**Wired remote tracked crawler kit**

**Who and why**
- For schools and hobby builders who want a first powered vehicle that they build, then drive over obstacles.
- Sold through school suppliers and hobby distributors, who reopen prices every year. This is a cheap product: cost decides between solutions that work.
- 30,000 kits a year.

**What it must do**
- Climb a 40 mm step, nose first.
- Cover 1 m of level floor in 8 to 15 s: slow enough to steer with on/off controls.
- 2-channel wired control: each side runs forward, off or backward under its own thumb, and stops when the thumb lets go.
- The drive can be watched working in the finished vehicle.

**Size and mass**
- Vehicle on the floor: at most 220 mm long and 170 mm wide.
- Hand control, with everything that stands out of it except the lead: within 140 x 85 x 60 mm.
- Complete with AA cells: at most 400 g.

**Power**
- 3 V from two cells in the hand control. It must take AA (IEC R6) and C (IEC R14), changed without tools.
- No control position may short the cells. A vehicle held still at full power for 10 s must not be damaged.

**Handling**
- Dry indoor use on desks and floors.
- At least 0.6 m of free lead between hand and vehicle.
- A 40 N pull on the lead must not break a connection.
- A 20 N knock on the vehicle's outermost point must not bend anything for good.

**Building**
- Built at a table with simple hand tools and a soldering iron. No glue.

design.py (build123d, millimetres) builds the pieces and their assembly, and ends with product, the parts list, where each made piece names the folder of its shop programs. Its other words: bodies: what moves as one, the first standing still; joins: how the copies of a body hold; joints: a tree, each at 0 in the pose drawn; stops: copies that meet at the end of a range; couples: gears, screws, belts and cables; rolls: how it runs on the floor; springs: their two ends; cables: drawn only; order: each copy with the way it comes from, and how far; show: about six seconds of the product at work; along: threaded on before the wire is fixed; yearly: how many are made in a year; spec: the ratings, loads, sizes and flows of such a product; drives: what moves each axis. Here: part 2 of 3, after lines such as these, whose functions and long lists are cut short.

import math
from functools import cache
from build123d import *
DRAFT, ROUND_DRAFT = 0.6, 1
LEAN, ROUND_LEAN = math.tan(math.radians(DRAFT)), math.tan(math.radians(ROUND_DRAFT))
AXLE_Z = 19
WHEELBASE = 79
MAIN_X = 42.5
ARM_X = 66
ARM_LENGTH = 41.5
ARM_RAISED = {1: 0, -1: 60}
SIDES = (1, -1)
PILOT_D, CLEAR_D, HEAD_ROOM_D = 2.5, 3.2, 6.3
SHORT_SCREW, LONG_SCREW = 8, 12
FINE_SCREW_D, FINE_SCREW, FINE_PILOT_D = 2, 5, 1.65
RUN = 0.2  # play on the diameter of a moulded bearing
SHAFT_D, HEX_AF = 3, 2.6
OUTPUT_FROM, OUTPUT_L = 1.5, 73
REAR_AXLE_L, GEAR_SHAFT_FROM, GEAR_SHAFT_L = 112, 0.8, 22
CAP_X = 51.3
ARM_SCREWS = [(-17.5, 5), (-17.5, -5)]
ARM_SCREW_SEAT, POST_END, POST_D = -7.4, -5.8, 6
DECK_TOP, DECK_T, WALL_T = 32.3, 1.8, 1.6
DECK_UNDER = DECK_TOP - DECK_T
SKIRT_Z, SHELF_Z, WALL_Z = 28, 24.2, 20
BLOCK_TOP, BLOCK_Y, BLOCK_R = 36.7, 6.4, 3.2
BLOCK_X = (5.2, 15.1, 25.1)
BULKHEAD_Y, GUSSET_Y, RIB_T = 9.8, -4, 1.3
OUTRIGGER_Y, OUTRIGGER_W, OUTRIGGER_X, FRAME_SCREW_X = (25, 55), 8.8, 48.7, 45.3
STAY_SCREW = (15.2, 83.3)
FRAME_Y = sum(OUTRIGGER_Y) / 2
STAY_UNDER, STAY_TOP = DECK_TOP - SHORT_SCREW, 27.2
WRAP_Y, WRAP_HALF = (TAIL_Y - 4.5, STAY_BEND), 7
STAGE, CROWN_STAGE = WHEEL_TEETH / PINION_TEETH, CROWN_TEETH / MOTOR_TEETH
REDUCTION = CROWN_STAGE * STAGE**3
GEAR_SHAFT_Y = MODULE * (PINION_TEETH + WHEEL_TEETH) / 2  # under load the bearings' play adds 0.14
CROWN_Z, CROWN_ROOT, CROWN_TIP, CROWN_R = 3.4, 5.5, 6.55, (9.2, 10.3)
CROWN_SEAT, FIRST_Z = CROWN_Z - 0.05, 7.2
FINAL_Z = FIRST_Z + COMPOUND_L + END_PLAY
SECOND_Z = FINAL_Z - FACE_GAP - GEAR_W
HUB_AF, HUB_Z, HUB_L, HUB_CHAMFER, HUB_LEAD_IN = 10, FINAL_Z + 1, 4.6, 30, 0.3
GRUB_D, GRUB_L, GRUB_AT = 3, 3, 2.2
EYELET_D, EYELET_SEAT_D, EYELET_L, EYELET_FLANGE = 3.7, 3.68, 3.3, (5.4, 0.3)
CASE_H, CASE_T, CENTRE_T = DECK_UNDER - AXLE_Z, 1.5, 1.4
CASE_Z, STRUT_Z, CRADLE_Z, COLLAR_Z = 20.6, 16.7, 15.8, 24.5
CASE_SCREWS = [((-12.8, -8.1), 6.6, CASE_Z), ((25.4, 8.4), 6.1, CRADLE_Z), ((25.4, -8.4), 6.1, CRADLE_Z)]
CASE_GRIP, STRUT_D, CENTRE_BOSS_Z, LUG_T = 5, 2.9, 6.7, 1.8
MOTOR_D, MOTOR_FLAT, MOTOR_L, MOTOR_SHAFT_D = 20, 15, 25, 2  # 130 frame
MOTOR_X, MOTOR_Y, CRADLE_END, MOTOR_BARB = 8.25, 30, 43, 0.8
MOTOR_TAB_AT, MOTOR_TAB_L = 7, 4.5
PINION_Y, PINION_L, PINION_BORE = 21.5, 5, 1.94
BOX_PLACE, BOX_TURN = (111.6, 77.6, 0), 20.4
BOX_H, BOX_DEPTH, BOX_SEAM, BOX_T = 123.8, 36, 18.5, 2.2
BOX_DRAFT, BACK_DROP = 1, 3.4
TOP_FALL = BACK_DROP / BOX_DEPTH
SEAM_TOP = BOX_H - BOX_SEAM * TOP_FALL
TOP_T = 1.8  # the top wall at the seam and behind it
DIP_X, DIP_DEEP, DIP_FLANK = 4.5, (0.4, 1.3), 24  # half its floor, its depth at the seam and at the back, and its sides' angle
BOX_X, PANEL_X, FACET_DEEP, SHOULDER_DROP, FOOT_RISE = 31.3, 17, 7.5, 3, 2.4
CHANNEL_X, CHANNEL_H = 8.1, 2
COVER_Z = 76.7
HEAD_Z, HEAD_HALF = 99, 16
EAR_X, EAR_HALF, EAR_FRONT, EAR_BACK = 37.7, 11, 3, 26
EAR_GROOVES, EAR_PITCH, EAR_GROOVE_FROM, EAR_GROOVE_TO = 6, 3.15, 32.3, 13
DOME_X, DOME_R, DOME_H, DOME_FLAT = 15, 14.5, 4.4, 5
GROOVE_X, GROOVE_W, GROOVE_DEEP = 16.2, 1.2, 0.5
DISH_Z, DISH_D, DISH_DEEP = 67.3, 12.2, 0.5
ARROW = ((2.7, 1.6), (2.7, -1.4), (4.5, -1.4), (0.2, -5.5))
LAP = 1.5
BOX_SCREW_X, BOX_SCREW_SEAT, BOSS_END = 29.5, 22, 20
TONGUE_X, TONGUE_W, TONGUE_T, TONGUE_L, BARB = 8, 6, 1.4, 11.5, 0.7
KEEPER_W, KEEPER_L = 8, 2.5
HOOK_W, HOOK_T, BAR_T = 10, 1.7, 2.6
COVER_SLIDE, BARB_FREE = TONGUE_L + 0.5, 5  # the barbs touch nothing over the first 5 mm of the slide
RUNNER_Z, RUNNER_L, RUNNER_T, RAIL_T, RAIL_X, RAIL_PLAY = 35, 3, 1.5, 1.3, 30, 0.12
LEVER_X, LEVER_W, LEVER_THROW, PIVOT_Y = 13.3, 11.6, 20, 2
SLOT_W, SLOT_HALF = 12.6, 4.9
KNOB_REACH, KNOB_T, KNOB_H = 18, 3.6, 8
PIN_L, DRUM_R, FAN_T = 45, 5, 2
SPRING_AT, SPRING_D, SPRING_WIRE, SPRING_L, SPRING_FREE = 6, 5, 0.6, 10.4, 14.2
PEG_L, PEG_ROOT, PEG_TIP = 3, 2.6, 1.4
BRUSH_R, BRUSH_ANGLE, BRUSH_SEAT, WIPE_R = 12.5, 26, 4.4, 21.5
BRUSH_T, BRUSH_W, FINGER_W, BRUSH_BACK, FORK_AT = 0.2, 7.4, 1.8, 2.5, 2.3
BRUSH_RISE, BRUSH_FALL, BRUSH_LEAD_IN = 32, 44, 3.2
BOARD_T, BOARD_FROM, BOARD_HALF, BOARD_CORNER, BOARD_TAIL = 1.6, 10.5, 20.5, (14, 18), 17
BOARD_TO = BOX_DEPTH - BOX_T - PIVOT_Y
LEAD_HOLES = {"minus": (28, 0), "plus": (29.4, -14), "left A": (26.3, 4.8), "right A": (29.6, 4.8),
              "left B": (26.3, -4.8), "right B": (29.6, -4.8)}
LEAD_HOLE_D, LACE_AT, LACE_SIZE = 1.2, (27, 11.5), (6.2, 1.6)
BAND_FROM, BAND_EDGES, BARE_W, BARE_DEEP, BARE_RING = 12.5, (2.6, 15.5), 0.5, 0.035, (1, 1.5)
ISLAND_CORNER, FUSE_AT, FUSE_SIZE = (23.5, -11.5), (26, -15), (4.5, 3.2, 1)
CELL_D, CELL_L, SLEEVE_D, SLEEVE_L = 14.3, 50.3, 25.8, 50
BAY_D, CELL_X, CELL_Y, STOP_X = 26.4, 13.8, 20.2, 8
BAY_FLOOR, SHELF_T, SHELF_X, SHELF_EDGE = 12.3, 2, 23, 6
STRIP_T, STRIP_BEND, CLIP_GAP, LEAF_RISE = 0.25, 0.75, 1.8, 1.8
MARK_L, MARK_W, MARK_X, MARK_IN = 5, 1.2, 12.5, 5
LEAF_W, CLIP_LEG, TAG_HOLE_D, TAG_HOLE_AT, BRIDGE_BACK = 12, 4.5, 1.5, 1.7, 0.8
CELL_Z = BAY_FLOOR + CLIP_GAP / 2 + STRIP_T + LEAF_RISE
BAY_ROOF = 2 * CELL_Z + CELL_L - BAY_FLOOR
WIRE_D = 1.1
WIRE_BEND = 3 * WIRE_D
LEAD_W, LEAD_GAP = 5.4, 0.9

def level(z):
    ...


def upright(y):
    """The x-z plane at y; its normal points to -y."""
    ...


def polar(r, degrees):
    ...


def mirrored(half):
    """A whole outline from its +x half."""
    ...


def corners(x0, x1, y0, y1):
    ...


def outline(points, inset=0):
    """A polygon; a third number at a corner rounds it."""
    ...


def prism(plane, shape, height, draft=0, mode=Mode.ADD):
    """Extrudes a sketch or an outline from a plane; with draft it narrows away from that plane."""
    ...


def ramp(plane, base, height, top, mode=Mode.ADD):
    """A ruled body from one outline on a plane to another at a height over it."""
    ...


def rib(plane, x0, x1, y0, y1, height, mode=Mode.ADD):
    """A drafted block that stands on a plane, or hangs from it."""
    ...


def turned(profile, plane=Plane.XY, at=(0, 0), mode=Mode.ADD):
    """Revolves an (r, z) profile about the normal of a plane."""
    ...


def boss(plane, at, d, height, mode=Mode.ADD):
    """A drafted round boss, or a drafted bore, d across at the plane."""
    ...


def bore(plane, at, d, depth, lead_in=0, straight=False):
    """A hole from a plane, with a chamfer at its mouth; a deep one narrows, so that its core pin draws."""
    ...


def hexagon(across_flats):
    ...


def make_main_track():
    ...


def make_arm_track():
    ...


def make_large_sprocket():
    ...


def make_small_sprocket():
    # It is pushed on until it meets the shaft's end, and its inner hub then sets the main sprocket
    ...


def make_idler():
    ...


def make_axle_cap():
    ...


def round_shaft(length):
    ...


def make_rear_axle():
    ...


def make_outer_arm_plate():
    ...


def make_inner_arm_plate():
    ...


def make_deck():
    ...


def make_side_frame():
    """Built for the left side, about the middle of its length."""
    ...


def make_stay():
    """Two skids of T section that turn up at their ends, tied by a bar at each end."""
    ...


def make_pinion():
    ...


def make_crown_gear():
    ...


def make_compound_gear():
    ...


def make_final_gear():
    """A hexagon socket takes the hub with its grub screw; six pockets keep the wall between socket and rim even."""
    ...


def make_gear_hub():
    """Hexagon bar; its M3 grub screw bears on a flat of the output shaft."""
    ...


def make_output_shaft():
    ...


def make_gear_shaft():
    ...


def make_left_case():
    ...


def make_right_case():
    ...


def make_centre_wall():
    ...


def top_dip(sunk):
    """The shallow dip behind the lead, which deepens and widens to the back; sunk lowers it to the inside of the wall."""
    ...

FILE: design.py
@cache
def box_body(front, inset=0):
    """The front or the rear half of the control box as a solid, or the room that lies inset inside it."""
    way, back, reach = (1 if front else -1), BOX_DEPTH - FACET_DEEP, BOX_SEAM + 1
    lean, sunk = reach * math.tan(math.radians(BOX_DRAFT)), inset * TOP_T / BOX_T
    # The top is one plane over both halves, and falls to the back; under it the head's room keeps its draft
    top, rise = SEAM_TOP + inset - sunk, 0 if front and inset else way * reach * TOP_FALL + lean
    grip = [(CHANNEL_X, CHANNEL_H), (CHANNEL_X, 0), (PANEL_X, 0), (BOX_X, FOOT_RISE), (BOX_X, top - SHOULDER_DROP), (PANEL_X, top)]
    grip_plan = [(PANEL_X, 0), (PANEL_X + 2 * (BOX_X - PANEL_X), 2 * FACET_DEEP), (PANEL_X + 2 * (BOX_X - PANEL_X), back - FACET_DEEP), (PANEL_X, BOX_DEPTH)]
    ears = [(BOX_X - 0.5, HEAD_Z - HEAD_HALF), (EAR_X, HEAD_Z - EAR_HALF), (EAR_X, HEAD_Z + EAR_HALF), (BOX_X - 0.5, HEAD_Z + HEAD_HALF)]
    ear_plan = [(PANEL_X, 0), (BOX_X, 1), (2 * EAR_X - BOX_X, 2 * EAR_FRONT - 1), (2 * EAR_X - BOX_X, 2 * EAR_BACK - back), (BOX_X, back)]
    with BuildPart() as body:
        for face, plan in ((grip, grip_plan), (ears, ear_plan)):
            far = [(x, z + rise * (z > HEAD_Z + HEAD_HALF)) for x, z in face]
            with BuildPart():
                loft([upright(BOX_SEAM) * outline(mirrored(face), inset), upright(BOX_SEAM - way * reach) * outline(mirrored(far), inset + lean)], ruled=True)
                prism(level(-1), outline(mirrored(plan), inset), BOX_H + 2, mode=Mode.INTERSECT)
        if front:
            add(dome(inset))
        else:
            add(top_dip(sunk), mode=Mode.SUBTRACT)
    return body.part


def capsule(profile):
    """An (r, height) section swept round the lever housing's outline, on the face of the head."""
    with BuildPart() as shape:
        for s in SIDES:
            centre = Vector(s * DOME_X, 0, HEAD_Z)
            section = Plane(centre, x_dir=(0, 0, 1), z_dir=(1, 0, 0)) * profile.face()
            revolve(section, Axis(centre, (0, s, 0)), 180)
            extrude(section.rotate(Axis(centre, (0, 1, 0)), 90 - 90 * s), 2 * DOME_X, dir=(-s, 0, 0))
    return shape.part


@cache
def dome(inset=0):
    """The raised lever housing: a flat crown, and an arc down to the face."""
    with BuildSketch() as section:
        with BuildLine():
            crown, foot = (DOME_FLAT - 0.1 * inset, DOME_H - inset), (DOME_R + 0.6 - 1.1 * inset, -0.8 - 0.5 * inset)
            RadiusArc(crown, foot, 15 - inset)
            Polyline(foot, (foot[0] - 0.2, -1.5 - inset), (0, -1.5 - inset), (0, crown[1]), crown)
        make_face()
    return capsule(section.sketch)


def seam_side(above):
    """All that lies above or below the seam between head and cover; the seam opens a little to the front."""
    way = 1 if above else -1
    with BuildPart() as room:
        z = [COVER_Z + way * (BOX_SEAM - y) * LEAN for y in (-20, BOX_SEAM)]
        prism(Plane.YZ.offset(-50), [(-20, z[0]), (BOX_SEAM, z[1]), (BOX_SEAM, COVER_Z + way * 90), (-20, COVER_Z + way * 90)], 100)
    return room.part


def lap_band(inset, depth):
    """The room inside the rim, set in from the outside, in front of the seam."""
    with BuildPart() as band:
        extrude(box_body(True, inset).faces().sort_by(Axis.Y)[-1], depth, dir=(0, -1, 0))
    return band.part


@cache
def front_shell():
    """Head and cover before they are parted: a shell with a rebate for the rear shell's lip, and two long grooves."""
    with BuildPart() as grooves:
        for s in SIDES:
            prism(level(-1), corners(s * GROOVE_X - GROOVE_W / 2, s * GROOVE_X + GROOVE_W / 2, -10, GROOVE_DEEP), BOX_H + 2)
        add(Pos(Y=GROOVE_DEEP) * dome(), mode=Mode.SUBTRACT)
    with BuildPart() as shell:
        add(box_body(True))
        add([box_body(True, BOX_T), lap_band(BOX_T / 2 - 0.05, LAP + 0.1)], mode=Mode.SUBTRACT)
        add(grooves.part, mode=Mode.SUBTRACT)
    return shell.part


def make_head_shell():
    inside = -DOME_H
    with BuildPart() as ribs:
        plane = upright(inside)
        for s in SIDES:
            x, seat = s * LEVER_X, SPRING_L / 2
            for e in SIDES:
                # Cheeks that carry the pivot pin, and the posts on which the centring spring ends
                rib(plane, x + e * SLOT_W / 2, x + e * (SLOT_W / 2 + 1.4), HEAD_Z - seat - 1.4, HEAD_Z + seat + 1.4, inside - PIVOT_Y - 2.5)
                for up in SIDES:
                    rib(plane, x + e * (FAN_T / 2 + RUN), x + e * (SLOT_W / 2 + 1.4), HEAD_Z + up * (seat - 0.1), HEAD_Z + up * (seat + 1.4), inside - PIVOT_Y - SPRING_AT - 1.6)
            rib(plane, s * (PIN_L / 2 + 0.2), s * (BOX_SCREW_X - 2), HEAD_Z - 0.8, HEAD_Z + 0.8, inside - PIVOT_Y - 2.5)
            boss(plane, (s * BOX_SCREW_X, HEAD_Z), POST_D + 0.4, inside - BOSS_END)
            # Stop for the switch plate
            rib(plane, -0.75, 0.75, HEAD_Z + s * 6, HEAD_Z + s * 13, inside - PIVOT_Y - BOARD_FROM + 0.05)
        pin_slot = mirrored([(SHAFT_D / 2 + 0.04, -SHAFT_D / 2, SHAFT_D / 2), (SHAFT_D / 2 + 0.12, 4)])
        prism(Plane((-PIN_L / 2, PIVOT_Y, HEAD_Z), x_dir=(0, 0, -1), z_dir=(1, 0, 0)), pin_slot, PIN_L, mode=Mode.SUBTRACT)
        with BuildPart(mode=Mode.INTERSECT):
            add(box_body(True, BOX_T / 2))
            prism(upright(BOX_SEAM), corners(-EAR_X, EAR_X, COVER_Z, BOX_H), -5)
    with BuildPart() as head:
        add(front_shell())
        add(seam_side(True), mode=Mode.INTERSECT)
        add(ribs.part)
        with BuildPart(mode=Mode.SUBTRACT):
            add(capsule(outline(corners(DOME_R - 0.2, DOME_R + 0.9, -0.4 - GROOVE_DEEP, 2))))
            add(dome(), mode=Mode.SUBTRACT)
        for s in SIDES:
            x = s * LEVER_X
            prism(upright(inside), corners(x - SLOT_W / 2, x + SLOT_W / 2, HEAD_Z - SLOT_HALF, HEAD_Z + SLOT_HALF), -BOX_T - 0.8, mode=Mode.SUBTRACT)
            bore(upright(BOSS_END), (s * BOX_SCREW_X, HEAD_Z), PILOT_D, BOSS_END - BOX_T - 1.5, 0.3)
            for k in range(EAR_GROOVES):
                z = HEAD_Z + (k - (EAR_GROOVES - 1) / 2) * EAR_PITCH
                with BuildPart(mode=Mode.SUBTRACT):
                    rib(upright(0), s * EAR_GROOVE_FROM, s * (EAR_X + 2), z - 0.8, z + 0.8, -EAR_GROOVE_TO)
                    keep = [(s * BOX_X, 1.8), (s * (EAR_X - 1), EAR_FRONT + 0.5), (s * (EAR_X - 0.8), BOX_SEAM), (s * BOX_X, BOX_SEAM)]
                    prism(level(z - 1), keep, 2, mode=Mode.SUBTRACT)
            # The cover's barb runs free in a groove, and then rides over a ridge into its recess
            x, z = s * TONGUE_X, COVER_Z + TONGUE_L
            for z0, z1 in ((COVER_Z - 1, COVER_Z + BARB_FREE), (z - 2.5, z + 0.2)):
                prism(upright(BOX_T), corners(x - TONGUE_W / 2 - 0.3, x + TONGUE_W / 2 + 0.3, z0, z1), BARB + 0.1, mode=Mode.SUBTRACT)
        # A lip behind the cover's top edge bears the thumb
        lip = [(BOX_T, COVER_Z + 4), (BOX_T + 1.3, COVER_Z + 2), (BOX_T + 1.3, COVER_Z - KEEPER_L), (BOX_T + 0.3, COVER_Z - KEEPER_L), (BOX_T, COVER_Z - 1)]
        prism(Plane.YZ.offset(-KEEPER_W / 2), lip, KEEPER_W)
    return head.part


@cache
def cover_runner():
    """A rib on the cover's +x wall that ends behind the seam in a flange, with a lead-in at its top."""
    web, flange = BOX_X - BOX_T - RAIL_PLAY - 0.05, BOX_SEAM + RAIL_T + RAIL_PLAY
    root, back, top = FACET_DEEP - 0.7, flange + RUNNER_T, RUNNER_Z + RUNNER_L
    plan = [(web - RUNNER_T - 0.2, root), (RAIL_X + 0.4, root + 1.7), (RAIL_X + 0.4, BOX_SEAM), (web, BOX_SEAM), (web, flange),
            (RAIL_X - RAIL_PLAY, flange), (RAIL_X - RAIL_PLAY, back), (web - RUNNER_T, back)]
    with BuildPart() as runner:
        rib(upright(root), web - 3, BOX_X, RUNNER_Z, top, root - back)
        prism(level(RUNNER_Z), plan, RUNNER_L, mode=Mode.INTERSECT)
        prism(Plane.YZ.offset(web), [(flange, top - 1.1), (flange + 0.6, top), (flange, top)], BOX_T, mode=Mode.SUBTRACT)
    return runner.part


def make_battery_cover():
    with BuildPart() as cover:
        add(front_shell())
        add(seam_side(False), mode=Mode.INTERSECT)
        turned([(0, 0), (DISH_D / 2, 0), (DISH_D / 2 - 0.3, -DISH_DEEP), (0, -DISH_DEEP)], upright(0), (0, DISH_Z), Mode.SUBTRACT)
        prism(upright(DISH_DEEP), mirrored([(x, DISH_Z + z) for x, z in ARROW]), DISH_DEEP - 0.1)
        # Two runners slide behind the rear shell's rails, and hold the cover down before its barbs bear
        add([cover_runner(), cover_runner().mirror(Plane.YZ)])
        # Two tongues that snap in behind the head, and a bar across the channel that slides up behind the rear shell's hook
        top = COVER_Z + TONGUE_L
        tongue = [(BOX_T, COVER_Z - 6), (BOX_T + TONGUE_T, COVER_Z - 3), (BOX_T + TONGUE_T, top), (BOX_T + 0.1, top), (BOX_T - BARB, top - 1.2), (BOX_T - BARB, top - 1.5), (BOX_T, top - 2.5)]
        for s in SIDES:
            prism(Plane.YZ.offset(s * TONGUE_X - TONGUE_W / 2), tongue, TONGUE_W)
        prism(upright(BOX_SEAM), corners(-CHANNEL_X - 0.5, CHANNEL_X + 0.5, 0.2, CHANNEL_H + 0.5), BAR_T)
        add(hook_gap(), mode=Mode.SUBTRACT)
        # Two ribs keep the cells in their saddles
        for s in SIDES:
            rib(upright(BOX_T), s * CELL_X - RIB_T / 2, s * CELL_X + RIB_T / 2, CELL_Z + TONGUE_L + 3, CELL_Z + CELL_L - 6, BOX_T - CELL_Y + BAY_D / 2)
    return cover.part


def hook_gap():
    """The gap in the cover's floor that takes the rear shell's hook."""
    with BuildPart() as gap:
        rib(upright(BOX_SEAM), -HOOK_W / 2 - 0.3, HOOK_W / 2 + 0.3, CHANNEL_H - 0.25, CHANNEL_H + BOX_T + 1, BAR_T + HOOK_T + 0.4)
    return gap.part


def lead_outlet():
    """The notch in the top of the rear shell that squeezes the lead against the head; it flares both ways, so that no edge bites."""
    land, high = BOX_SEAM + LEAD_GAP, SEAM_TOP - DIP_DEEP[0]
    low = high - TOP_T
    section = [(BOX_SEAM - LAP, low - 1), (land + 1.4, low - 1), (land, low + 0.5, 0.6), (land, high - 0.4, 0.6), (land + 1.4, high + 0.5), (BOX_SEAM - LAP, high + 1)]
    with BuildPart() as notch:
        prism(Plane.YZ.offset(-LEAD_W / 2), section, LEAD_W)
    return notch.part


@cache
def rail_window(side):
    """The way of a cover's runner behind the rim of the rear shell; it is cored from the back."""
    start, deep = RUNNER_Z + RUNNER_L - COVER_SLIDE + 0.6, BOX_DEPTH - BOX_SEAM - RAIL_T
    lean = deep * LEAN
    with BuildPart() as window:
        rib(upright(BOX_DEPTH), side * (BOX_X - BOX_T - 1), side * (RAIL_X + lean), start - lean, RUNNER_Z + RUNNER_L + 0.3 + lean, deep)
    return window.part


def polarity_mark(plus):
    long, short = MARK_L / 2, MARK_W / 2
    return mirrored([(short, -long), (short, -short), (long, -short), (long, short), (short, short), (short, long)]) if plus else corners(-long, long, -short, short)


def make_rear_shell():
    plane, deep = upright(BOX_DEPTH), BOX_DEPTH - SHELF_EDGE
    with BuildPart() as ribs:
        for z in (BAY_FLOOR, BAY_ROOF):
            half = SHELF_T / 2 + deep * LEAN
            rib(plane, -SHELF_X, SHELF_X, z - half, z + half, deep)
            rib(plane, -BOX_X, BOX_X, z - half, z + half, BOX_DEPTH - BOX_SEAM - 1)
        # Two saddles under the cells, and stops beside the terminals that take a knock
        for z in (CELL_Z + 10, CELL_Z + CELL_L - 10):
            rib(plane, -BOX_X, BOX_X, z - 0.75, z + 0.75, BOX_DEPTH - CELL_Y - 3)
        for s in SIDES:
            bore(level(CELL_Z), (s * CELL_X, CELL_Y), BAY_D, CELL_L, straight=True)
            for x in (s * (CELL_X + e * STOP_X) for e in SIDES):
                for z0, z1 in ((BAY_FLOOR, CELL_Z - 0.25), (CELL_Z + CELL_L + 0.25, BAY_ROOF)):
                    rib(plane, x - 0.85, x + 0.85, z0, z1, deep - 4)
            # Tower that keeps the pivot pin in the head, and the well of a screw
            x = s * (PIN_L / 2 - 0.75)
            rib(plane, x - 0.95, x + 0.95, HEAD_Z - 4, HEAD_Z + 4, BOX_DEPTH - PIVOT_Y - SHAFT_D / 2)
            rib(plane, x, s * BOX_SCREW_X, HEAD_Z - 0.8, HEAD_Z + 0.8, BOX_DEPTH - BOSS_END)
            boss(plane, (s * BOX_SCREW_X, HEAD_Z), HEAD_ROOM_D + 3.2, BOX_DEPTH - BOSS_END)
        # A long groove for the lower edge of the switch plate and a pocket for its upper corner keep it in line with the brushes
        half, floor = BOARD_T / 2 + 0.05, upright(BOX_DEPTH - BOX_T)
        low, high, long, short = HEAD_Z - BOARD_HALF - 0.1, HEAD_Z + BOARD_TAIL + 0.1, BOX_DEPTH - BOX_T - BOX_SEAM - 1, 4
        for edge, inward, reach in ((low, 1, long), (high, -1, short)):
            rib(plane, -2.4, 2.4, edge + inward * 2.3, edge - inward * (2 if inward > 0 else 5), BOX_T + reach)
            mouth, outer = half + reach * LEAN, edge - inward * 0.2
            ramp(floor, corners(-half, half, edge, edge + inward * 4), reach, corners(-mouth, mouth, outer, edge + inward * 4), Mode.SUBTRACT)
            ramp(floor.offset(reach - 0.8), corners(-half, half, outer, edge + inward * 4), 0.8, corners(-mouth - 0.5, mouth + 0.5, outer, edge + inward * 4), Mode.SUBTRACT)
        with BuildPart(mode=Mode.INTERSECT):
            add(box_body(False, BOX_T / 2))
            prism(upright(BOX_SEAM), corners(-BOX_X, BOX_X, 0, BOX_H), BOX_SEAM)
    with BuildPart() as shell:
        add([box_body(False), lap_band(BOX_T / 2 + 0.05, LAP)])
        add([box_body(False, BOX_T), lap_band(BOX_T, LAP)], mode=Mode.SUBTRACT)
        add(ribs.part)
        # Hook for the cover's bar
        reach, half, roof = BAR_T + 0.1 + HOOK_T, HOOK_W / 2, CHANNEL_H + BOX_T
        ramp(upright(BOX_SEAM), corners(-half, half, CHANNEL_H, roof - 0.1), reach, corners(0.1 - half, half - 0.1, CHANNEL_H - 0.1, roof - 0.2))
        front, back = BOX_SEAM - reach, BOX_SEAM - reach + HOOK_T
        prism(Plane.YZ.offset(0.3 - half), [(front, 0.3), (back - 0.5, 0.3), (back, 1), (back, CHANNEL_H + 1), (front, CHANNEL_H + 1)], HOOK_W - 0.6)
        for s in SIDES:
            at = (s * BOX_SCREW_X, HEAD_Z)
            boss(plane, at, HEAD_ROOM_D + 0.2, BOX_DEPTH - BOX_SCREW_SEAT, Mode.SUBTRACT)
            bore(upright(BOX_SCREW_SEAT), at, CLEAR_D, BOX_SCREW_SEAT - BOSS_END)
            # The rim is the rail for the cover's runner, which enters by a notch below it
            entry, inside = RUNNER_Z - COVER_SLIDE - 0.3, s * (BOX_X - BOX_T - 1)
            prism(upright(BOX_SEAM), corners(inside, s * BOX_X, entry, RUNNER_Z + RUNNER_L + 0.3), LAP, mode=Mode.SUBTRACT)
            prism(upright(BOX_SEAM), corners(inside, s * RAIL_X, entry, entry + RUNNER_L + 0.9), -RAIL_T - RUNNER_T - 0.2, mode=Mode.SUBTRACT)
            add(rail_window(s), mode=Mode.SUBTRACT)
            # Plus and minus, sunk in the floor of the bay at each cell's ends
            for z, plus in ((CELL_Z + MARK_IN, s < 0), (CELL_Z + CELL_L - MARK_IN, s > 0)):
                prism(floor, [(s * MARK_X + u, z + v) for u, v in polarity_mark(plus)], -0.5, mode=Mode.SUBTRACT)
        add(lead_outlet(), mode=Mode.SUBTRACT)
    return shell.part


def brush_seat(angle):
    """Where a brush lies on a lever."""
    return Rot(Z=angle) * Pos(BRUSH_R, 0, LEVER_X - BRUSH_SEAT)


def make_lever():
    throw, face, back = math.radians(LEVER_THROW), -KNOB_REACH, KNOB_T - KNOB_REACH
    stop = SLOT_HALF * math.cos(throw) - (PIVOT_Y + DOME_H) * math.sin(throw)  # the stem meets the slot's edge at full throw
    ribbed = [(face, 0.6), (face + 0.5, 1), (face + 0.5, 1.5), (face + 0.1, 1.8), (face + 0.1, 2.6), (face + 0.9, 3.1), (face + 0.9, KNOB_H / 2 - 0.4), (face + 1.5, KNOB_H / 2)]
    upper = [*ribbed, (back, KNOB_H / 2 - 0.6), (back + 0.4, 1.5), (-10, 1.5), (-8.2, stop), (-3, stop)]
    fan = [(-1, 4), (3, 9.5), (9.5, 9.5), (13.4, 4.6)]
    half, seat = LEVER_W / 2, SPRING_L / 2
    with BuildPart() as lever:
        for s in SIDES:
            prism(Plane.XY, [*upper, *((x, -y) for x, y in reversed(upper))], s * half, DRAFT)
            with BuildPart():
                turned([(0, 0), (DRUM_R, 0), (DRUM_R - half * ROUND_LEAN, s * half), (0, s * half)])
                rib(Plane.XY, 0.5, -2 * DRUM_R, -2 * DRUM_R, 2 * DRUM_R, s * half, Mode.INTERSECT)
            hollow = [polar(3.8, a) for a in (110, 135, 160)] + [(-6.5, 0.9), (-9.4, 0.55), (-9.4, -0.55), (-6.5, -0.9)] + [polar(3.8, a) for a in (200, 225, 250)] + [(-0.8, 0)]
            prism(level(s * half), hollow, s * (FAN_T / 2 - half), DRAFT, Mode.SUBTRACT)
            boss(Plane.XY, (0, 0), SHAFT_D + 2.6, s * (SLOT_W / 2 - 0.05))
        # The fan holds the centring spring in a window and carries two brushes
        prism(level(-FAN_T / 2), [*fan, *((x, -y) for x, y in reversed(fan))], FAN_T)
        window = corners(SPRING_AT - SPRING_D / 2 - 0.6, SPRING_AT + SPRING_D / 2 + 0.6, -seat, seat)
        prism(level(-FAN_T), [(*p, 0.6) for p in window], 2 * FAN_T, mode=Mode.SUBTRACT)
        for s in SIDES:
            # At full throw the idle peg still stands 1.1 mm in the coil, and keeps it on the head's posts
            peg = mirrored([(PEG_ROOT / 2, s * seat), (PEG_TIP / 2, s * (seat - PEG_L))])
            prism(Plane((SPRING_AT, 0, -FAN_T / 2)), peg, FAN_T)
            top = Plane(brush_seat(s * BRUSH_ANGLE))
            foot, key = top.offset(BRUSH_SEAT - LEVER_X - FAN_T / 2), BRUSH_W / 2 - FINGER_W - 0.05
            prism(foot, [(-2.1, -2.2, 2), (FORK_AT + 1.3, -2.2), (FORK_AT + 1.3, 2.2), (-2.1, 2.2, 2)], LEVER_X - BRUSH_SEAT + FAN_T / 2, ROUND_DRAFT)
            rib(top, FORK_AT + 0.05, FORK_AT + 1.15, -key, key, 0.8)
            bore(top, (0, 0), FINE_PILOT_D, BRUSH_SEAT - LEVER_X + FAN_T / 2)
        Hole((SHAFT_D + 0.1) / 2)
    return lever.part


def make_pivot_pin():
    return round_shaft(PIN_L)


def strip_section(start, path, thickness, radius):
    """The edge of a bent strip. Its underside leaves start along x; path lists (flat length, bend angle), positive upward."""
    point, heading, under, over = Vector(start), 0, [], []
    for length, angle in path:
        along, up = Vector(polar(1, heading)), Vector(polar(1, heading + 90))
        under.append((point, point + along * length))
        over.append((point + up * thickness, point + along * length + up * thickness))
        point += along * length
        if angle:
            centre = point + up * (radius + thickness if angle > 0 else -radius)
            for edges, begin in ((under, point), (over, point + up * thickness)):
                edges.append(tuple(centre + (begin - centre).rotate(Axis.Z, angle * k / 2) for k in range(3)))
            point, heading = under[-1][-1], heading + angle
    with BuildSketch() as section:
        with BuildLine():
            for points in (*under, *over, (under[0][0], over[0][0]), (under[-1][-1], over[-1][-1])):
                Line(*points) if len(points) == 2 else ThreePointArc(*points)
        make_face()
    return section.sketch


def joggle(rise, angle, thickness):
    """A strip that rises by a bend and a counter-bend: the flat between them, and the length that all three take."""
    sin, cos, radii = math.sin(math.radians(angle)), math.cos(math.radians(angle)), 2 * STRIP_BEND + thickness
    flat = (rise - radii * (1 - cos)) / sin
    return flat, flat * cos + radii * sin


def brush_path():
    """Flats and bends of a brush: the foot, the rise to the switch plate, and the lead-in past the knuckle."""
    slope, run = joggle(BRUSH_SEAT - BOARD_T / 2 - BRUSH_T, BRUSH_RISE, BRUSH_T)
    return [(BRUSH_BACK + WIPE_R - BRUSH_R - run, BRUSH_RISE), (slope, -BRUSH_RISE - BRUSH_FALL), (BRUSH_LEAD_IN, 0)]


def make_brush():
    with BuildPart() as brush:
        prism(upright(BRUSH_W / 2), strip_section((-BRUSH_BACK, 0), brush_path(), BRUSH_T, STRIP_BEND), BRUSH_W)
        prism(level(-1), corners(FORK_AT, WIPE_R, FINGER_W - BRUSH_W / 2, BRUSH_W / 2 - FINGER_W), 6, mode=Mode.SUBTRACT)
        Hole((FINE_SCREW_D + 0.1) / 2)
    return brush.part


def board_edge():
    """Its upper edge steps down behind the pads, and lets the lead pass under the top of the box."""
    return [(BOARD_FROM, BOARD_HALF), (BOARD_CORNER[0], BOARD_HALF), (BOARD_CORNER[1], BOARD_TAIL), (BOARD_TO, BOARD_TAIL), (BOARD_TO, -BOARD_HALF), (BOARD_FROM, -BOARD_HALF)]


def make_switch_plate():
    with BuildPart() as board:
        prism(Plane.XY, board_edge(), BOARD_T)
        with Locations(*LEAD_HOLES.values()):
            Hole(LEAD_HOLE_D / 2)
        # The lead is laced through a slot, which takes a pull off its joints
        with BuildSketch(), Locations(LACE_AT):
            SlotOverall(*LACE_SIZE)
        extrude(amount=BOARD_T, mode=Mode.SUBTRACT)
        half, (low, high), (x, y), end = BARE_W / 2, BAND_EDGES, ISLAND_CORNER, BOARD_TO + 1
        lines = [corners(BAND_FROM, end, edge - half, edge + half) for edge in (-high, -low, low, high)]
        lines += [corners(BAND_FROM - half, BAND_FROM + half, -high - half, high + half),
                  corners(x - half, x + half, -high, y), corners(x - half, end, y - half, y + half)]
        # Each face also keeps clear of the other motor's plated holes
        for face, deep, other in ((0, BARE_DEEP, "right"), (BOARD_T, -BARE_DEEP, "left")):
            for line in lines:
                prism(level(face), line, deep, mode=Mode.SUBTRACT)
            for pad in "AB":
                turned(corners(*BARE_RING, 0, deep), level(face), LEAD_HOLES[f"{other} {pad}"], Mode.SUBTRACT)
    return board.part


def terminal_path():
    """Flats and bends of a cell terminal: outer leg, the clip over its shelf, the long rise to a knuckle on the cell's axis, and the lead-out."""
    angle = 8
    slope, run = joggle(LEAF_RISE, angle, STRIP_T)
    return [(CLIP_LEG, 90), (CLIP_GAP - 2 * STRIP_BEND, 90), (CELL_Y - SHELF_EDGE - run, -angle), (slope, 4 * angle), (1.4, 0)]


def terminal(half_width):
    with BuildPart() as strip:
        prism(upright(half_width), strip_section((0, 0), terminal_path(), STRIP_T, STRIP_BEND), 2 * half_width)
        bore(Plane.XY, (TAG_HOLE_AT, 0), TAG_HOLE_D, STRIP_T)
    return strip.part


def make_cell_terminal():
    return terminal(LEAF_W / 2)


def make_cell_bridge():
    """Two leaves on one clip: it puts the cells in series."""
    gap = CELL_X - LEAF_W / 2
    with BuildPart() as strip:
        add(terminal(CELL_X + LEAF_W / 2))
        prism(level(STRIP_T + 0.5), corners(-20, CLIP_LEG - BRIDGE_BACK, -gap, gap), 10, mode=Mode.SUBTRACT)
    return strip.part


def make_centring_spring():
    with BuildPart() as spring:
        turned(corners(SPRING_D / 2 - SPRING_WIRE, SPRING_D / 2, 0, SPRING_L))
    return spring.part


# ---------------------------------------------------------------- bought parts
def make_tapping_screw(d, length):
    head, high = 1.9 * d, 0.83 * d
    with BuildPart() as screw:
        turned([(0, -length), (0.1 * d, -length), (d / 2, 0.8 * d - length), (d / 2, 0), (head / 2, 0), (head / 2, high, 0.4 * d), (0, high)])
        for turn in (0, 90):
            recess = Plane(level(high).location * Rot(Z=turn))
            ramp(recess, corners(-0.55 * d, 0.55 * d, -0.12 * d, 0.12 * d), -0.55 * d, corners(-0.2 * d, 0.2 * d, -0.1 * d, 0.1 * d), Mode.SUBTRACT)
    return screw.part


def make_grub_screw():
    with BuildPart() as screw:
        turned([(0, 0), (1.5, 0), (1.5, 0.36 - GRUB_L), (1.14, -GRUB_L), (0, -GRUB_L)])
        prism(Plane.XY, hexagon(1.5), -1.2, mode=Mode.SUBTRACT)
    return screw.part


def make_eyelet():
    (flange_d, flange_t), inside = EYELET_FLANGE, SHAFT_D / 2 + 0.04
    with BuildPart() as eyelet:
        turned([(inside, -flange_t), (flange_d / 2, -flange_t), (flange_d / 2, 0), (EYELET_D / 2, 0), (EYELET_D / 2, EYELET_L - flange_t), (inside, EYELET_L - flange_t)])
    return eyelet.part


def make_motor_can():
    """A 130-frame motor: its front face is at z = 0, its flats face x, and two tabs stand on the end cap."""
    with BuildPart() as can:
        with BuildSketch():
            Circle(MOTOR_D / 2)
            Rectangle(MOTOR_FLAT, MOTOR_D, mode=Mode.INTERSECT)
        extrude(amount=-MOTOR_L)
        turned(corners(0, 3, -MOTOR_L - 2, 1.6))
        for s in SIDES:
            prism(level(-MOTOR_L), corners(-1, 1, s * MOTOR_TAB_AT, s * (MOTOR_TAB_AT + 0.4)), -MOTOR_TAB_L)
        bore(level(-3), (0, 0), 13.4, -15, straight=True)
        Hole(MOTOR_SHAFT_D / 2 + 0.02)
    return can.part


def make_motor_rotor():
    with BuildPart() as rotor:
        turned(corners(0, MOTOR_SHAFT_D / 2, -MOTOR_L - 2, 9.5))
        turned(corners(0, 6.4, -17.9, -3.1))
    return rotor.part


def make_capacitor():
    with BuildPart() as capacitor:
        turned([(0, -0.8), (2, -0.8, 0.6), (2, 0.8, 0.6), (0, 0.8)])
        Cylinder(0.3, 2 * MOTOR_TAB_AT, rotation=(90, 0, 0))
    return capacitor.part


def make_fuse():
    with BuildPart() as fuse:
        Box(*FUSE_SIZE, align=(Align.CENTER, Align.CENTER, Align.MIN))
    return fuse.part


def make_cell_sleeve():
    with BuildPart() as sleeve:
        Cylinder(SLEEVE_D / 2, SLEEVE_L)
        Hole(CELL_D / 2 + 0.15)
    return sleeve.part


def make_cell():
    r = CELL_D / 2
    with BuildPart() as cell:
        turned([(0, 0), (r, 0, 0.5), (r, CELL_L - 1.2, 0.5), (2.55, CELL_L - 1.2), (2.55, CELL_L), (0, CELL_L)])
    return cell.part


# ---------------------------------------------------------------- places
def place(origin, z_dir, x_dir):
    return Plane(origin, x_dir=x_dir, z_dir=z_dir).location


def on_axle(side, out, y=0):
    """On a cross shaft, z pointing outward."""
    return place((side * out, y, AXLE_Z), (side, 0, 0), (0, side, 0))


def in_arm(side):
    """The frame of an arm: x from its tip to its pivot, z outward."""
    return Pos(side * ARM_X, 0, AXLE_Z) * Rot(X=-ARM_RAISED[side]) * place((0, 0, 0), (side, 0, 0), (0, 1, 0))


def on_motor(side, y=MOTOR_Y):
    """The right motor lies the other way up, so that like wiring turns the two mirrored trains the same way."""
    return place((side * MOTOR_X, y, AXLE_Z), (0, -1, 0), (side, 0, 0))


GEARBOX = on_axle(1, 0)
BOX = Pos(*BOX_PLACE) * Rot(Z=BOX_TURN)
FLIP = Rot(X=180)


def on_lever(side):
    return BOX * place((side * LEVER_X, PIVOT_Y, HEAD_Z), (-side, 0, 0), (0, 1, 0))


def on_shelf(x, z, way):
    """A terminal clipped over the edge of a shelf, its leaf on the side that way points to."""
    return BOX * place((x, SHELF_EDGE + CLIP_LEG, z - way * (CLIP_GAP / 2 + STRIP_T)), (0, 0, way), (0, -1, 0))


def spot(location, *point):
    return [round(v, 3) for v in (location * Pos(*point)).position]


def heading(location, *way):
    return [round(b - a, 4) for a, b in zip(location.position, (location * Pos(*way)).position)]


if __name__ == "__main__":
    short_screw, long_screw, fine_screw = (make_tapping_screw(*size) for size in ((3, SHORT_SCREW), (3, LONG_SCREW), (FINE_SCREW_D, FINE_SCREW)))
    side_frame, cap, idler, large_sprocket, small_sprocket = make_side_frame(), make_axle_cap(), make_idler(), make_large_sprocket(), make_small_sprocket()
    main_track, arm_track, outer_plate, inner_plate = make_main_track(), make_arm_track(), make_outer_arm_plate(), make_inner_arm_plate()
    pinion, crown, compound, final, hub, gear_shaft = make_pinion(), make_crown_gear(), make_compound_gear(), make_final_gear(), make_gear_hub(), make_gear_shaft()
    output, grub, eyelet, can, rotor, capacitor = make_output_shaft(), make_grub_screw(), make_eyelet(), make_motor_can(), make_motor_rotor(), make_capacitor()
    lever, brush, spring, cell_terminal, cell, sleeve = make_lever(), make_brush(), make_centring_spring(), make_cell_terminal(), make_cell(), make_cell_sleeve()
    fuse = make_fuse()
    assembly = Compound(children=[
        Location() * make_deck(),  # Deck-1
        *[Pos(Y=FRAME_Y) * Rot(Z=90 - 90 * s) * side_frame for s in SIDES],  # Side frame
        *[Pos(s * FRAME_SCREW_X, y, SHELF_Z + WALL_T) * short_screw for s in SIDES for y in OUTRIGGER_Y],  # Frame screw
        Location() * make_stay(),  # Stay-1
        *[Pos(s * STAY_SCREW[0], STAY_SCREW[1], STAY_UNDER) * FLIP * short_screw for s in SIDES],  # Stay screw
        on_axle(1, 0, WHEELBASE) * make_rear_axle(),  # Rear axle-1
        *[on_axle(s, MAIN_X, WHEELBASE) * idler for s in SIDES],  # Idler
        *[on_axle(s, CAP_X, WHEELBASE) * cap for s in SIDES],  # Axle cap
        *[on_axle(s, MAIN_X) * large_sprocket for s in SIDES],  # Large sprocket
        *[on_axle(1, s * MAIN_X) * main_track for s in SIDES],  # Main track

        *[in_arm(s) * Pos(X=-ARM_LENGTH) * large_sprocket for s in SIDES],  # Large sprocket
        *[in_arm(s) * small_sprocket for s in SIDES],  # Small sprocket
        *[in_arm(s) * outer_plate for s in SIDES],  # Outer arm plate
        *[in_arm(s) * inner_plate for s in SIDES],  # Inner arm plate
        *[in_arm(s) * Pos(*at, ARM_SCREW_SEAT) * FLIP * short_screw for s in SIDES for at in ARM_SCREWS],  # Arm screw
        *[in_arm(s) * Pos(X=-ARM_LENGTH) * Rot(X=90 - 90 * s) * arm_track for s in SIDES],  # Arm track
        GEARBOX * make_centre_wall(),  # Centre wall-1
        GEARBOX * make_left_case(),  # Left case-1
        GEARBOX * make_right_case(),  # Right case-1
        *[GEARBOX * Pos(*at, s * (z + CASE_T)) * Rot(X=90 - 90 * s) * long_screw for s in SIDES for at, _, z in CASE_SCREWS],  # Case screw
        *[Pos(s * BLOCK_X[2], BLOCK_Y, DECK_UNDER - LUG_T) * FLIP * short_screw for s in SIDES],  # Gearbox screw
        *[at * eyelet for s in SIDES for at in (on_axle(s, CENTRE_BOSS_Z) * FLIP, on_axle(s, CASE_Z))],  # Eyelet
        *[on_axle(s, GEAR_SHAFT_FROM + GEAR_SHAFT_L / 2, GEAR_SHAFT_Y) * gear_shaft for s in SIDES],  # Gear shaft
        *[on_axle(s, OUTPUT_FROM) * output for s in SIDES],  # Output shaft
        *[on_axle(s, CROWN_Z, GEAR_SHAFT_Y) * crown for s in SIDES],  # Crown gear
        *[at * compound for s in SIDES for at in (on_axle(s, FIRST_Z), on_axle(s, SECOND_Z, GEAR_SHAFT_Y))],  # Compound gear
        *[on_axle(s, FINAL_Z) * final for s in SIDES],  # Final gear
        *[on_axle(s, HUB_Z) * hub for s in SIDES],  # Gear hub
        *[on_axle(s, HUB_Z) * Pos(0, -HEX_AF / 2 - GRUB_L, GRUB_AT) * Rot(X=90) * grub for s in SIDES],  # Grub screw
        *[on_motor(s) * can for s in SIDES],  # Motor can
        *[on_motor(s) * rotor for s in SIDES],  # Motor rotor
        *[on_motor(s, PINION_Y + PINION_L) * pinion for s in SIDES],  # Pinion
        *[on_motor(s, MOTOR_Y + MOTOR_L + MOTOR_TAB_L - 1) * capacitor for s in SIDES],  # Capacitor
        BOX * make_rear_shell(),  # Rear shell-1
        BOX * make_head_shell(),  # Head shell-1
        BOX * make_battery_cover(),  # Battery cover-1
        *[BOX * place((s * BOX_SCREW_X, BOX_SCREW_SEAT, HEAD_Z), (0, 1, 0), (1, 0, 0)) * long_screw for s in SIDES],  # Box screw
        BOX * place((0, PIVOT_Y, HEAD_Z), (1, 0, 0), (0, 1, 0)) * make_pivot_pin(),  # Pivot pin-1
        *[on_lever(s) * lever for s in (-1, 1)],  # Lever
        *[on_lever(s) * brush_seat(e * BRUSH_ANGLE) * brush for s in (-1, 1) for e in SIDES],  # Brush
        *[on_lever(s) * brush_seat(e * BRUSH_ANGLE) * Pos(Z=BRUSH_T) * fine_screw for s in (-1, 1) for e in SIDES],  # Brush screw
        *[BOX * Pos(s * LEVER_X, PIVOT_Y + SPRING_AT, HEAD_Z - SPRING_L / 2) * spring for s in (-1, 1)],  # Centring spring
        BOX * place((-BOARD_T / 2, PIVOT_Y, HEAD_Z), (1, 0, 0), (0, 1, 0)) * make_switch_plate(),  # Switch plate-1
        *[BOX * place((s * BOARD_T / 2, PIVOT_Y + FUSE_AT[0], HEAD_Z + FUSE_AT[1]), (s, 0, 0), (0, 0, 1)) * fuse for s in (-1, 1)],  # Fuse
        *[on_shelf(s * CELL_X, BAY_ROOF, -1) * cell_terminal for s in SIDES],  # Cell terminal
        on_shelf(0, BAY_FLOOR, 1) * make_cell_bridge(),  # Cell bridge-1
        *[BOX * Pos(s * CELL_X, CELL_Y, CELL_Z + CELL_L * (s < 0)) * Rot(X=90 - 90 * s) * cell for s in SIDES],  # Cell
        *[BOX * Pos(s * CELL_X, CELL_Y, CELL_Z + CELL_L / 2) * sleeve for s in SIDES],  # Cell sleeve
    ])

# ---------------------------------------------------------------- wiring
# Supply: one rail, 3 V from two AA cells in series; about 0.6 A on the level, and 0.35 A a motor on a step.
# A stalled motor would take 2.1 A at 3 V; behind the cells, contacts, fuse and lead (0.75 ohm) it takes 1.4 A.
# Each motor has a resettable fuse of its own ahead of its switch, which holds 0.75 A (the rated torque takes 0.65 A), and is sure to trip only at 1.5 A
# Left motor: left lever's two brushes on the switch plate (a reversing switch, off in the middle), white and red cores.
# Right motor: right lever's two brushes, yellow and blue cores. Each core is 0.2 mm2, and is soldered by the kit's builder.
# There is no brake, encoder or sensor; a lever that is let go springs back and cuts its motor.
CORES = (("white", "left B", 1, 1), ("red", "left A", 1, -1), ("yellow", "right A", -1, -1), ("dark blue", "right B", -1, 1))
COIL_AT, COIL_R, COIL_STEP, COIL_TURNS = (-15, 72), 16, 1.8, 4  # the slack of the 1 m lead lies behind the box


def in_box(point, way):
    return ["frame", spot(BOX, *point), heading(BOX, *Vector(way).normalized())]


def on_vehicle(point, way):
    return ["frame", [round(v, 3) for v in point], [round(v, 4) for v in Vector(way).normalized()]]


def motor_core(k):
    """One core of the ribbon, from its hole in the switch plate to its motor tab."""
    colour, hole, side, tab = CORES[k]
    across, laced, outer = (k - 1.5) * WIRE_D, PIVOT_Y + LACE_AT[0] + (k - 1.5) * WIRE_D, k in (0, 3)
    y, z, slot = PIVOT_Y + LEAD_HOLES[hole][0], HEAD_Z + LEAD_HOLES[hole][1], HEAD_Z + LACE_AT[1]
    lane, outlet, clamp = BOARD_T / 2 + WIRE_BEND, BOX_SEAM + LEAD_GAP / 2, STAY_TOP + LEAD_GAP / 2
    # In the box it is laced through the switch plate, which leaves a seventh of a pull for the joint
    way = [in_box((0, y, z), (-1, 0, 0)), in_box((-lane - 1.6 * outer, y if outer else (y + laced) / 2, slot - WIRE_BEND - 3 * outer), (0, 0, 1)),
           in_box((0, laced, slot), (1, 0, 0)), in_box((lane + 0.6 + across / 2, laced - 1, slot + 4), (0, -0.5, 1)),
           in_box((3.4 + across, outlet + 4.5, SEAM_TOP - 4.7), (-0.5, -1, 0.4)), in_box((across, outlet, SEAM_TOP - 0.8), (0, 0, 1)),
           in_box((across - 0.7, outlet + 4.4, SEAM_TOP + 4.6), (-0.3, 1, 0)), in_box((across - 5, BOX_DEPTH + 6, 112), (0, 0.2, -1)), in_box((across - 5, BOX_DEPTH + 10, 50), (0, 0.2, -1))]
    for quarter in range(4 * COIL_TURNS + 2):
        x, y = polar(COIL_R + COIL_STEP * quarter / 4, 90 * quarter)
        way.append(in_box((COIL_AT[0] + x, COIL_AT[1] + y, 2.3 - across), (-y, x, 0)))
    tab_at = (side * MOTOR_X, MOTOR_Y + MOTOR_L + MOTOR_TAB_L, AXLE_Z + tab * (MOTOR_TAB_AT + 0.2))
    way += [on_vehicle((26, 144.5, 20.5 - across), (-1, -0.4, 0.3)), on_vehicle((3.5 - 0.5 * across, 133.5 + 0.4 * across, 25.2 - 0.77 * across), (-0.8, -1, 0.1)),
            on_vehicle((-across, 120, 24), (0, -1, -0.45)), on_vehicle((-across, 109, 21), (0, -1, -0.05))]
    # On the vehicle it takes a full turn round the stay's front bar, and the deck squeezes it in the middle of that turn;
    (front, rear), shift, under = WRAP_Y, LEAD_W / 2 + 0.2, clamp - 2 * WIRE_BEND
    way += [on_vehicle((shift - across, rear + 4, under), (0, -1, 0)), on_vehicle((shift - across, front + 0.6, under), (0, -1, 0)),
            on_vehicle((shift / 2 - across, front + 0.6 - WIRE_BEND, clamp - WIRE_BEND), (-0.4, 0, 1)), on_vehicle((-across, front + 0.6, clamp), (0, 1, 0)),
            on_vehicle((-across, rear - 0.6, clamp), (0, 1, 0)), on_vehicle((-shift / 2 - across, rear - 0.6 + WIRE_BEND, clamp - WIRE_BEND), (-0.4, 0, -1)),
            on_vehicle((-shift - across, rear - 0.6, under), (0, -1, 0)), on_vehicle((-shift - across, front, under), (0, -1, 0)),
            on_vehicle((-across, 75, 23.6), (0, -1, 0)), on_vehicle(tab_at, (0, -1, 0))]
    return {"d": WIRE_D, "finish": f"{colour} plastic", "through": way}


def supply_lead(colour, hole, side):
    """From a cell terminal up to the switch plate."""
    y, z = PIVOT_Y + LEAD_HOLES[hole][0], HEAD_Z + LEAD_HOLES[hole][1]
    start = spot(BOX.inverse() * on_shelf(side * CELL_X, BAY_ROOF, -1), TAG_HOLE_AT, 0, 0)
    through = [in_box(start, (0, 0, 1)), in_box((side * CELL_X, y - 4, (start[2] + z) / 2 + 1), (0, 1, 0.8)), in_box((side * 7, y, z), (-side, 0, 0)), in_box((0, y, z), (-side, 0, 0))]
    return {"d": WIRE_D, "finish": f"{colour} plastic", "through": through}


# ---------------------------------------------------------------- product
YELLOW, RED, ORANGE, BLACK, GEAR_YELLOW = "#fbd21c plastic", "#f75612 plastic", "#ff8514 plastic", "#1c1c1e plastic", "#e6d24a plastic"
MOTOR = "130 DC motor 3 V 1.1 W, 12300 rpm, stall 2.1 A and 3.5 mN m"
STALL, EFFICIENCY, FREE_RPM = 0.0035, 0.55, 12300
NAMED = (("left", 1, 1), ("right", -1, 2))
ALONG_X, AGAINST_X, UP, DOWN = [1, 0, 0], [-1, 0, 0], [0, 0, 1], [0, 0, -1]
BOX_ACROSS, BOX_BACK, BOX_FRONT = heading(BOX, 1, 0, 0), heading(BOX, 0, 1, 0), heading(BOX, 0, -1, 0)


def made(folder, material, finish, **more):
    return {"folder": folder, "material": material, "finish": finish, **more}


def copies(name, *numbers):
    return [f"{name}-{n}" for n in numbers]


def put(names, way=None, travel=30, **more):
    return {"put": [names] if isinstance(names, str) else names, **({"from": way, "travel": travel} if way else {}), **more}


def hinge(name, at, axis=ALONG_X, on="frame", **more):
    return {"name": name, "type": "hinge", "on": on, "moves": name, "at": list(at), "axis": axis, **more}


bodies, joints, couples, joins, drives, stops, springs = {"frame": ["Deck-1"]}, [], [], [], [], [], []
gear_stacks, motor_steps, running_gear, arm_steps, lever_steps, cell_steps = {}, [], [], [], [], []
for name, s, n in NAMED:
    first, second, case, outward, inward = 2 * n - 1, 2 * n, f"{name.title()} case-1", [s, 0, 0], [-s, 0, 0]
    bodies.update({
        f"{name} axle": [f"{piece}-{n}" for piece in ("Output shaft", "Gear hub", "Grub screw", "Final gear", "Large sprocket", "Small sprocket")],
        f"{name} second gear": [f"Compound gear-{second}"],
        f"{name} first gear": [f"Compound gear-{first}"],
        f"{name} crown": [f"Crown gear-{n}"],
        f"{name} rotor": [f"Motor rotor-{n}", f"Pinion-{n}"],
        f"{name} idler": [f"Idler-{n}"],
        f"{name} arm": [f"Outer arm plate-{n}", f"Inner arm plate-{n}", f"Arm track-{n}", *copies("Arm screw", first, second)],
        f"{name} tip": [f"Large sprocket-{n + 2}"],
        f"{name} lever": [f"Lever-{n}", *copies("Brush", first, second), *copies("Brush screw", first, second)],
    })
    joints += [
        hinge(f"{name} axle", (s * CASE_Z, 0, AXLE_Z)),
        hinge(f"{name} second gear", (s * SECOND_Z, GEAR_SHAFT_Y, AXLE_Z)),
        hinge(f"{name} first gear", (s * FIRST_Z, 0, AXLE_Z)),
        hinge(f"{name} crown", (s * CROWN_Z, GEAR_SHAFT_Y, AXLE_Z)),
        hinge(f"{name} rotor", (s * MOTOR_X, MOTOR_Y, AXLE_Z), [0, 1, 0]),
        hinge(f"{name} idler", (s * MAIN_X, WHEELBASE, AXLE_Z)),
        # The arm has no motor and no stop. The pull of its track rubs the hubs in the plates about as hard as its weight turns it:
        # it stays raised where it is left, and turns with the axle until it lies on the floor at the end that leads. It can't lift the nose,
        # so on the level its track just runs, and it goes all round only when the nose is off the floor. At a step its tip climbs the face,
        # the friction presses its cleats on the edge, and its track pulls the nose up.
        hinge(f"{name} arm", (s * ARM_X, 0, AXLE_Z), [-1, 0, 0], holds_by="load"),
        hinge(f"{name} tip", spot(in_arm(s), -ARM_LENGTH, 0, 0), on=f"{name} arm"),
        hinge(f"{name} lever", spot(on_lever(-s), 0, 0, 0), BOX_ACROSS, range=[-LEVER_THROW, LEVER_THROW]),
    ]
    couples += [
        {"follows": f"{name} second gear", "drive": f"{name} axle", "ratio": -STAGE, "between": [f"Compound gear-{second}", f"Final gear-{n}"]},
        {"follows": f"{name} first gear", "drive": f"{name} second gear", "ratio": -STAGE, "between": copies("Compound gear", first, second)},
        {"follows": f"{name} crown", "drive": f"{name} first gear", "ratio": -STAGE, "between": [f"Crown gear-{n}", f"Compound gear-{first}"]},
        {"follows": f"{name} rotor", "drive": f"{name} crown", "ratio": s * CROWN_STAGE, "between": [f"Pinion-{n}", f"Crown gear-{n}"]},
        {"follows": f"{name} idler", "drive": f"{name} axle", "between": [f"Idler-{n}", f"Large sprocket-{n}"], "belt": f"Main track-{n}"},
        {"follows": f"{name} tip", "drive": f"{name} axle", "between": [f"Large sprocket-{n + 2}", f"Small sprocket-{n}"], "belt": f"Arm track-{n}"},
    ]
    # 60 rpm at the axle is 0.1 m/s; the rating is a quarter of the stall torque. The peak is the motor's at 3 V; behind the lead it is 0.26 N m.
    drives.append({"joint": f"{name} axle", "by": [f"Motor can-{n}", f"Motor rotor-{n}"], "rated": round(STALL * REDUCTION * EFFICIENCY / 4, 2),
                   "peak": round(STALL * REDUCTION * EFFICIENCY, 2), "speed": round(6 * FREE_RPM / REDUCTION), "brake": False})
    stops += [{"joint": f"{name} lever", "at": e * LEVER_THROW, "between": [f"Lever-{n}", "Head shell-1"]} for e in SIDES]
    ends = [spot(BOX, -s * LEVER_X, PIVOT_Y + SPRING_AT, HEAD_Z + e * SPRING_L / 2) for e in SIDES]
    springs.append({"copy": f"Centring spring-{n}", "from": ["frame", ends[1]], "to": [f"{name} lever", ends[0]], "window": True})
    joins += [
        [f"Pinion-{n}", f"Motor rotor-{n}", "press"], [f"Capacitor-{n}", f"Motor can-{n}", "solder"], [f"Fuse-{n}", "Switch plate-1", "solder"], [f"Motor can-{n}", case, "snap"],
        [f"Eyelet-{first}", "Centre wall-1", "press"], [f"Eyelet-{second}", case, "press"],
        [f"Large sprocket-{n}", f"Output shaft-{n}", "press"], [f"Small sprocket-{n}", f"Output shaft-{n}", "press"],
        [f"Axle cap-{n}", "Rear axle-1", "press"], [f"Cell terminal-{n}", "Rear shell-1", "clamp"],
    ]
    # Each train is stacked in its case, which lies on its outer face: every shaft and gear drops onto a stop. The hub is first set on its shaft to a gauge.
    gear_stacks[name] = [
        put(case), put(f"Eyelet-{second}", inward, 20), put(f"Gear shaft-{n}", inward),
        {"group": f"{name} output", "steps": [put(f"Output shaft-{n}"), put(f"Gear hub-{n}", inward, 25), put(f"Grub screw-{n}", DOWN, 15)]},
        put(f"@{name} output", inward, 75),
        *(put(copy, inward) for copy in (f"Final gear-{n}", f"Compound gear-{second}", f"Compound gear-{first}", f"Crown gear-{n}")),
    ]
    motor_steps += [
        {"group": f"{name} motor", "steps": [put([f"Motor can-{n}", f"Motor rotor-{n}"]), put(f"Pinion-{n}", [0, -1, 0], 10), put(f"Capacitor-{n}", [0, 1, 0], 10)]},
        put(f"@{name} motor", [0, 1, 0], 40),
    ]
    # A track is a rubber band: its eyes are set on the teeth of one wheel, and it is stretched and wound on over the other.
    running_gear += [
        put(f"Idler-{n}", outward, 50), put(f"Axle cap-{n}", outward, 30), put(f"Large sprocket-{n}", outward, 50),
        put(f"Side frame-{n}", outward, 40), put(copies("Frame screw", first, second), UP, 25), put(f"Main track-{n}", in_place="wound"),
    ]
    arm_steps += [
        {"group": f"{name} arm", "steps": [
            put(f"Outer arm plate-{n}"), put([f"Large sprocket-{n + 2}", f"Small sprocket-{n}"], inward), put(f"Inner arm plate-{n}", inward),
            put(copies("Arm screw", first, second), inward, 20), put(f"Arm track-{n}", in_place="wound")]},
        put(f"@{name} arm", outward, 35),
    ]
    to_plate = [s * v for v in BOX_ACROSS]
    lever_steps += [
        {"group": f"{name} lever", "steps": [
            put(f"Lever-{n}"), put(f"Centring spring-{n}", [-v for v in to_plate], 15),
            put(copies("Brush", first, second), to_plate, 10), put(copies("Brush screw", first, second), to_plate, 15)]},
        put(f"@{name} lever", [-v for v in to_plate], 30),
    ]
    cell_steps += [{"group": f"cell {n}", "steps": [put(f"Cell sleeve-{n}"), put(f"Cell-{n}", UP, 60)]}, put(f"@cell {n}", BOX_FRONT, 45)]

product = {
    "name": "Arm crawler with 2-channel wired control",
    "yearly": 30000,
    "pieces": {
        "Deck": made("deck", "ABS", YELLOW),
        "Side frame": made("side_frame", "ABS", YELLOW),
        "Stay": made("stay", "ABS", YELLOW),
        "Axle cap": made("axle_cap", "ABS", YELLOW),
        "Outer arm plate": made("outer_arm_plate", "ABS", YELLOW),
        "Inner arm plate": made("inner_arm_plate", "ABS", YELLOW),
        "Large sprocket": made("large_sprocket", "acetal (POM)", RED),
        "Small sprocket": made("small_sprocket", "acetal (POM)", RED),
        "Idler": made("idler", "acetal (POM)", RED),
        "Main track": made("main_track", "TPE", "black rubber"),
        "Arm track": made("arm_track", "TPE", "black rubber"),
        "Rear axle": made("rear_axle", "steel C45", "nickel"),
        "Centre wall": made("centre_wall", "PC", "clear"),
        "Left case": made("left_case", "PC", "clear"),
        "Right case": made("right_case", "PC", "clear"),
        "Pinion": made("pinion", "PA6", "white plastic"),
        "Crown gear": made("crown_gear", "acetal (POM)", GEAR_YELLOW),
        "Compound gear": made("compound_gear", "acetal (POM)", GEAR_YELLOW),
        "Final gear": made("final_gear", "acetal (POM)", GEAR_YELLOW),
        "Gear hub": made("gear_hub", "brass C360", "brass"),
        "Output shaft": made("output_shaft", "steel 42CrMo4", "nickel"),  # quenched and tempered: a 20 N knock on the arm loads it to 580 MPa
        "Gear shaft": made("gear_shaft", "steel C45", "nickel"),
        "Rear shell": made("rear_shell", "ABS", ORANGE),
        "Head shell": made("head_shell", "ABS", ORANGE),
        "Battery cover": made("battery_cover", "ABS", ORANGE),
        "Lever": made("lever", "acetal (POM)", BLACK),
        "Pivot pin": made("pivot_pin", "steel C45", "nickel"),
        "Brush": made("brush", "phosphor bronze", "phosphor bronze", flexible=True),
        "Cell terminal": made("cell_terminal", "phosphor bronze", "nickel", flexible=True),
        "Cell bridge": made("cell_bridge", "phosphor bronze", "nickel", flexible=True),
        "Centring spring": made("centring_spring", "spring steel", "steel"),
        "Switch plate": made("switch_plate", "FR4", "green plastic"),
        **{name: {"bought": f"TAPPING 3x{SHORT_SCREW}"} for name in ("Frame screw", "Stay screw", "Arm screw", "Gearbox screw")},
        **{name: {"bought": f"TAPPING 3x{LONG_SCREW}"} for name in ("Case screw", "Box screw")},
        "Brush screw": {"bought": f"TAPPING {FINE_SCREW_D}x{FINE_SCREW}"},
        "Grub screw": {"bought": f"ISO4026 M3x{GRUB_L} with locking patch"},
        "Cell": {"bought": "CELL AA", "grams": 23},
        "Cell sleeve": {"bought": f"adapter sleeve, AA to C cell, {SLEEVE_D} x {SLEEVE_L}", "material": "PP", "finish": "white plastic", "grams": 4},
        "Eyelet": {"bought": "brass eyelet for 3 mm shaft, 3.7 x 3.3", "material": "brass C260", "finish": "brass", "grams": 0.15},
        "Motor can": {"bought": MOTOR, "material": "steel DC01", "finish": "zinc steel", "grams": 12},
        "Motor rotor": {"bought": MOTOR, "material": "steel C45", "finish": "steel", "grams": 6},
        "Capacitor": {"bought": "ceramic disc capacitor 100 nF 50 V", "material": "ceramic", "finish": "#c07830 paint", "grams": 0.1},
        "Fuse": {"bought": "resettable fuse 1812, holds 0.75 A, trips at 1.5 A", "material": "FR4", "finish": BLACK, "grams": 0.03},
    },
    "bodies": bodies,
    "joins": [*joins, ["Cell bridge-1", "Rear shell-1", "clamp"], ["Battery cover-1", "Head shell-1", "snap"]],
    "joints": joints,
    "couples": couples,
    "drives": drives,
    "stops": stops,
    "springs": springs,
    "rolls": {"along": [0, -1, 0], "wheels": [[f"{name} axle", f"Large sprocket-{n}"] for name, _, n in NAMED]},
    "cables": [*(motor_core(k) for k in range(len(CORES))), supply_lead("red", "plus", 1), supply_lead("black", "minus", -1)],
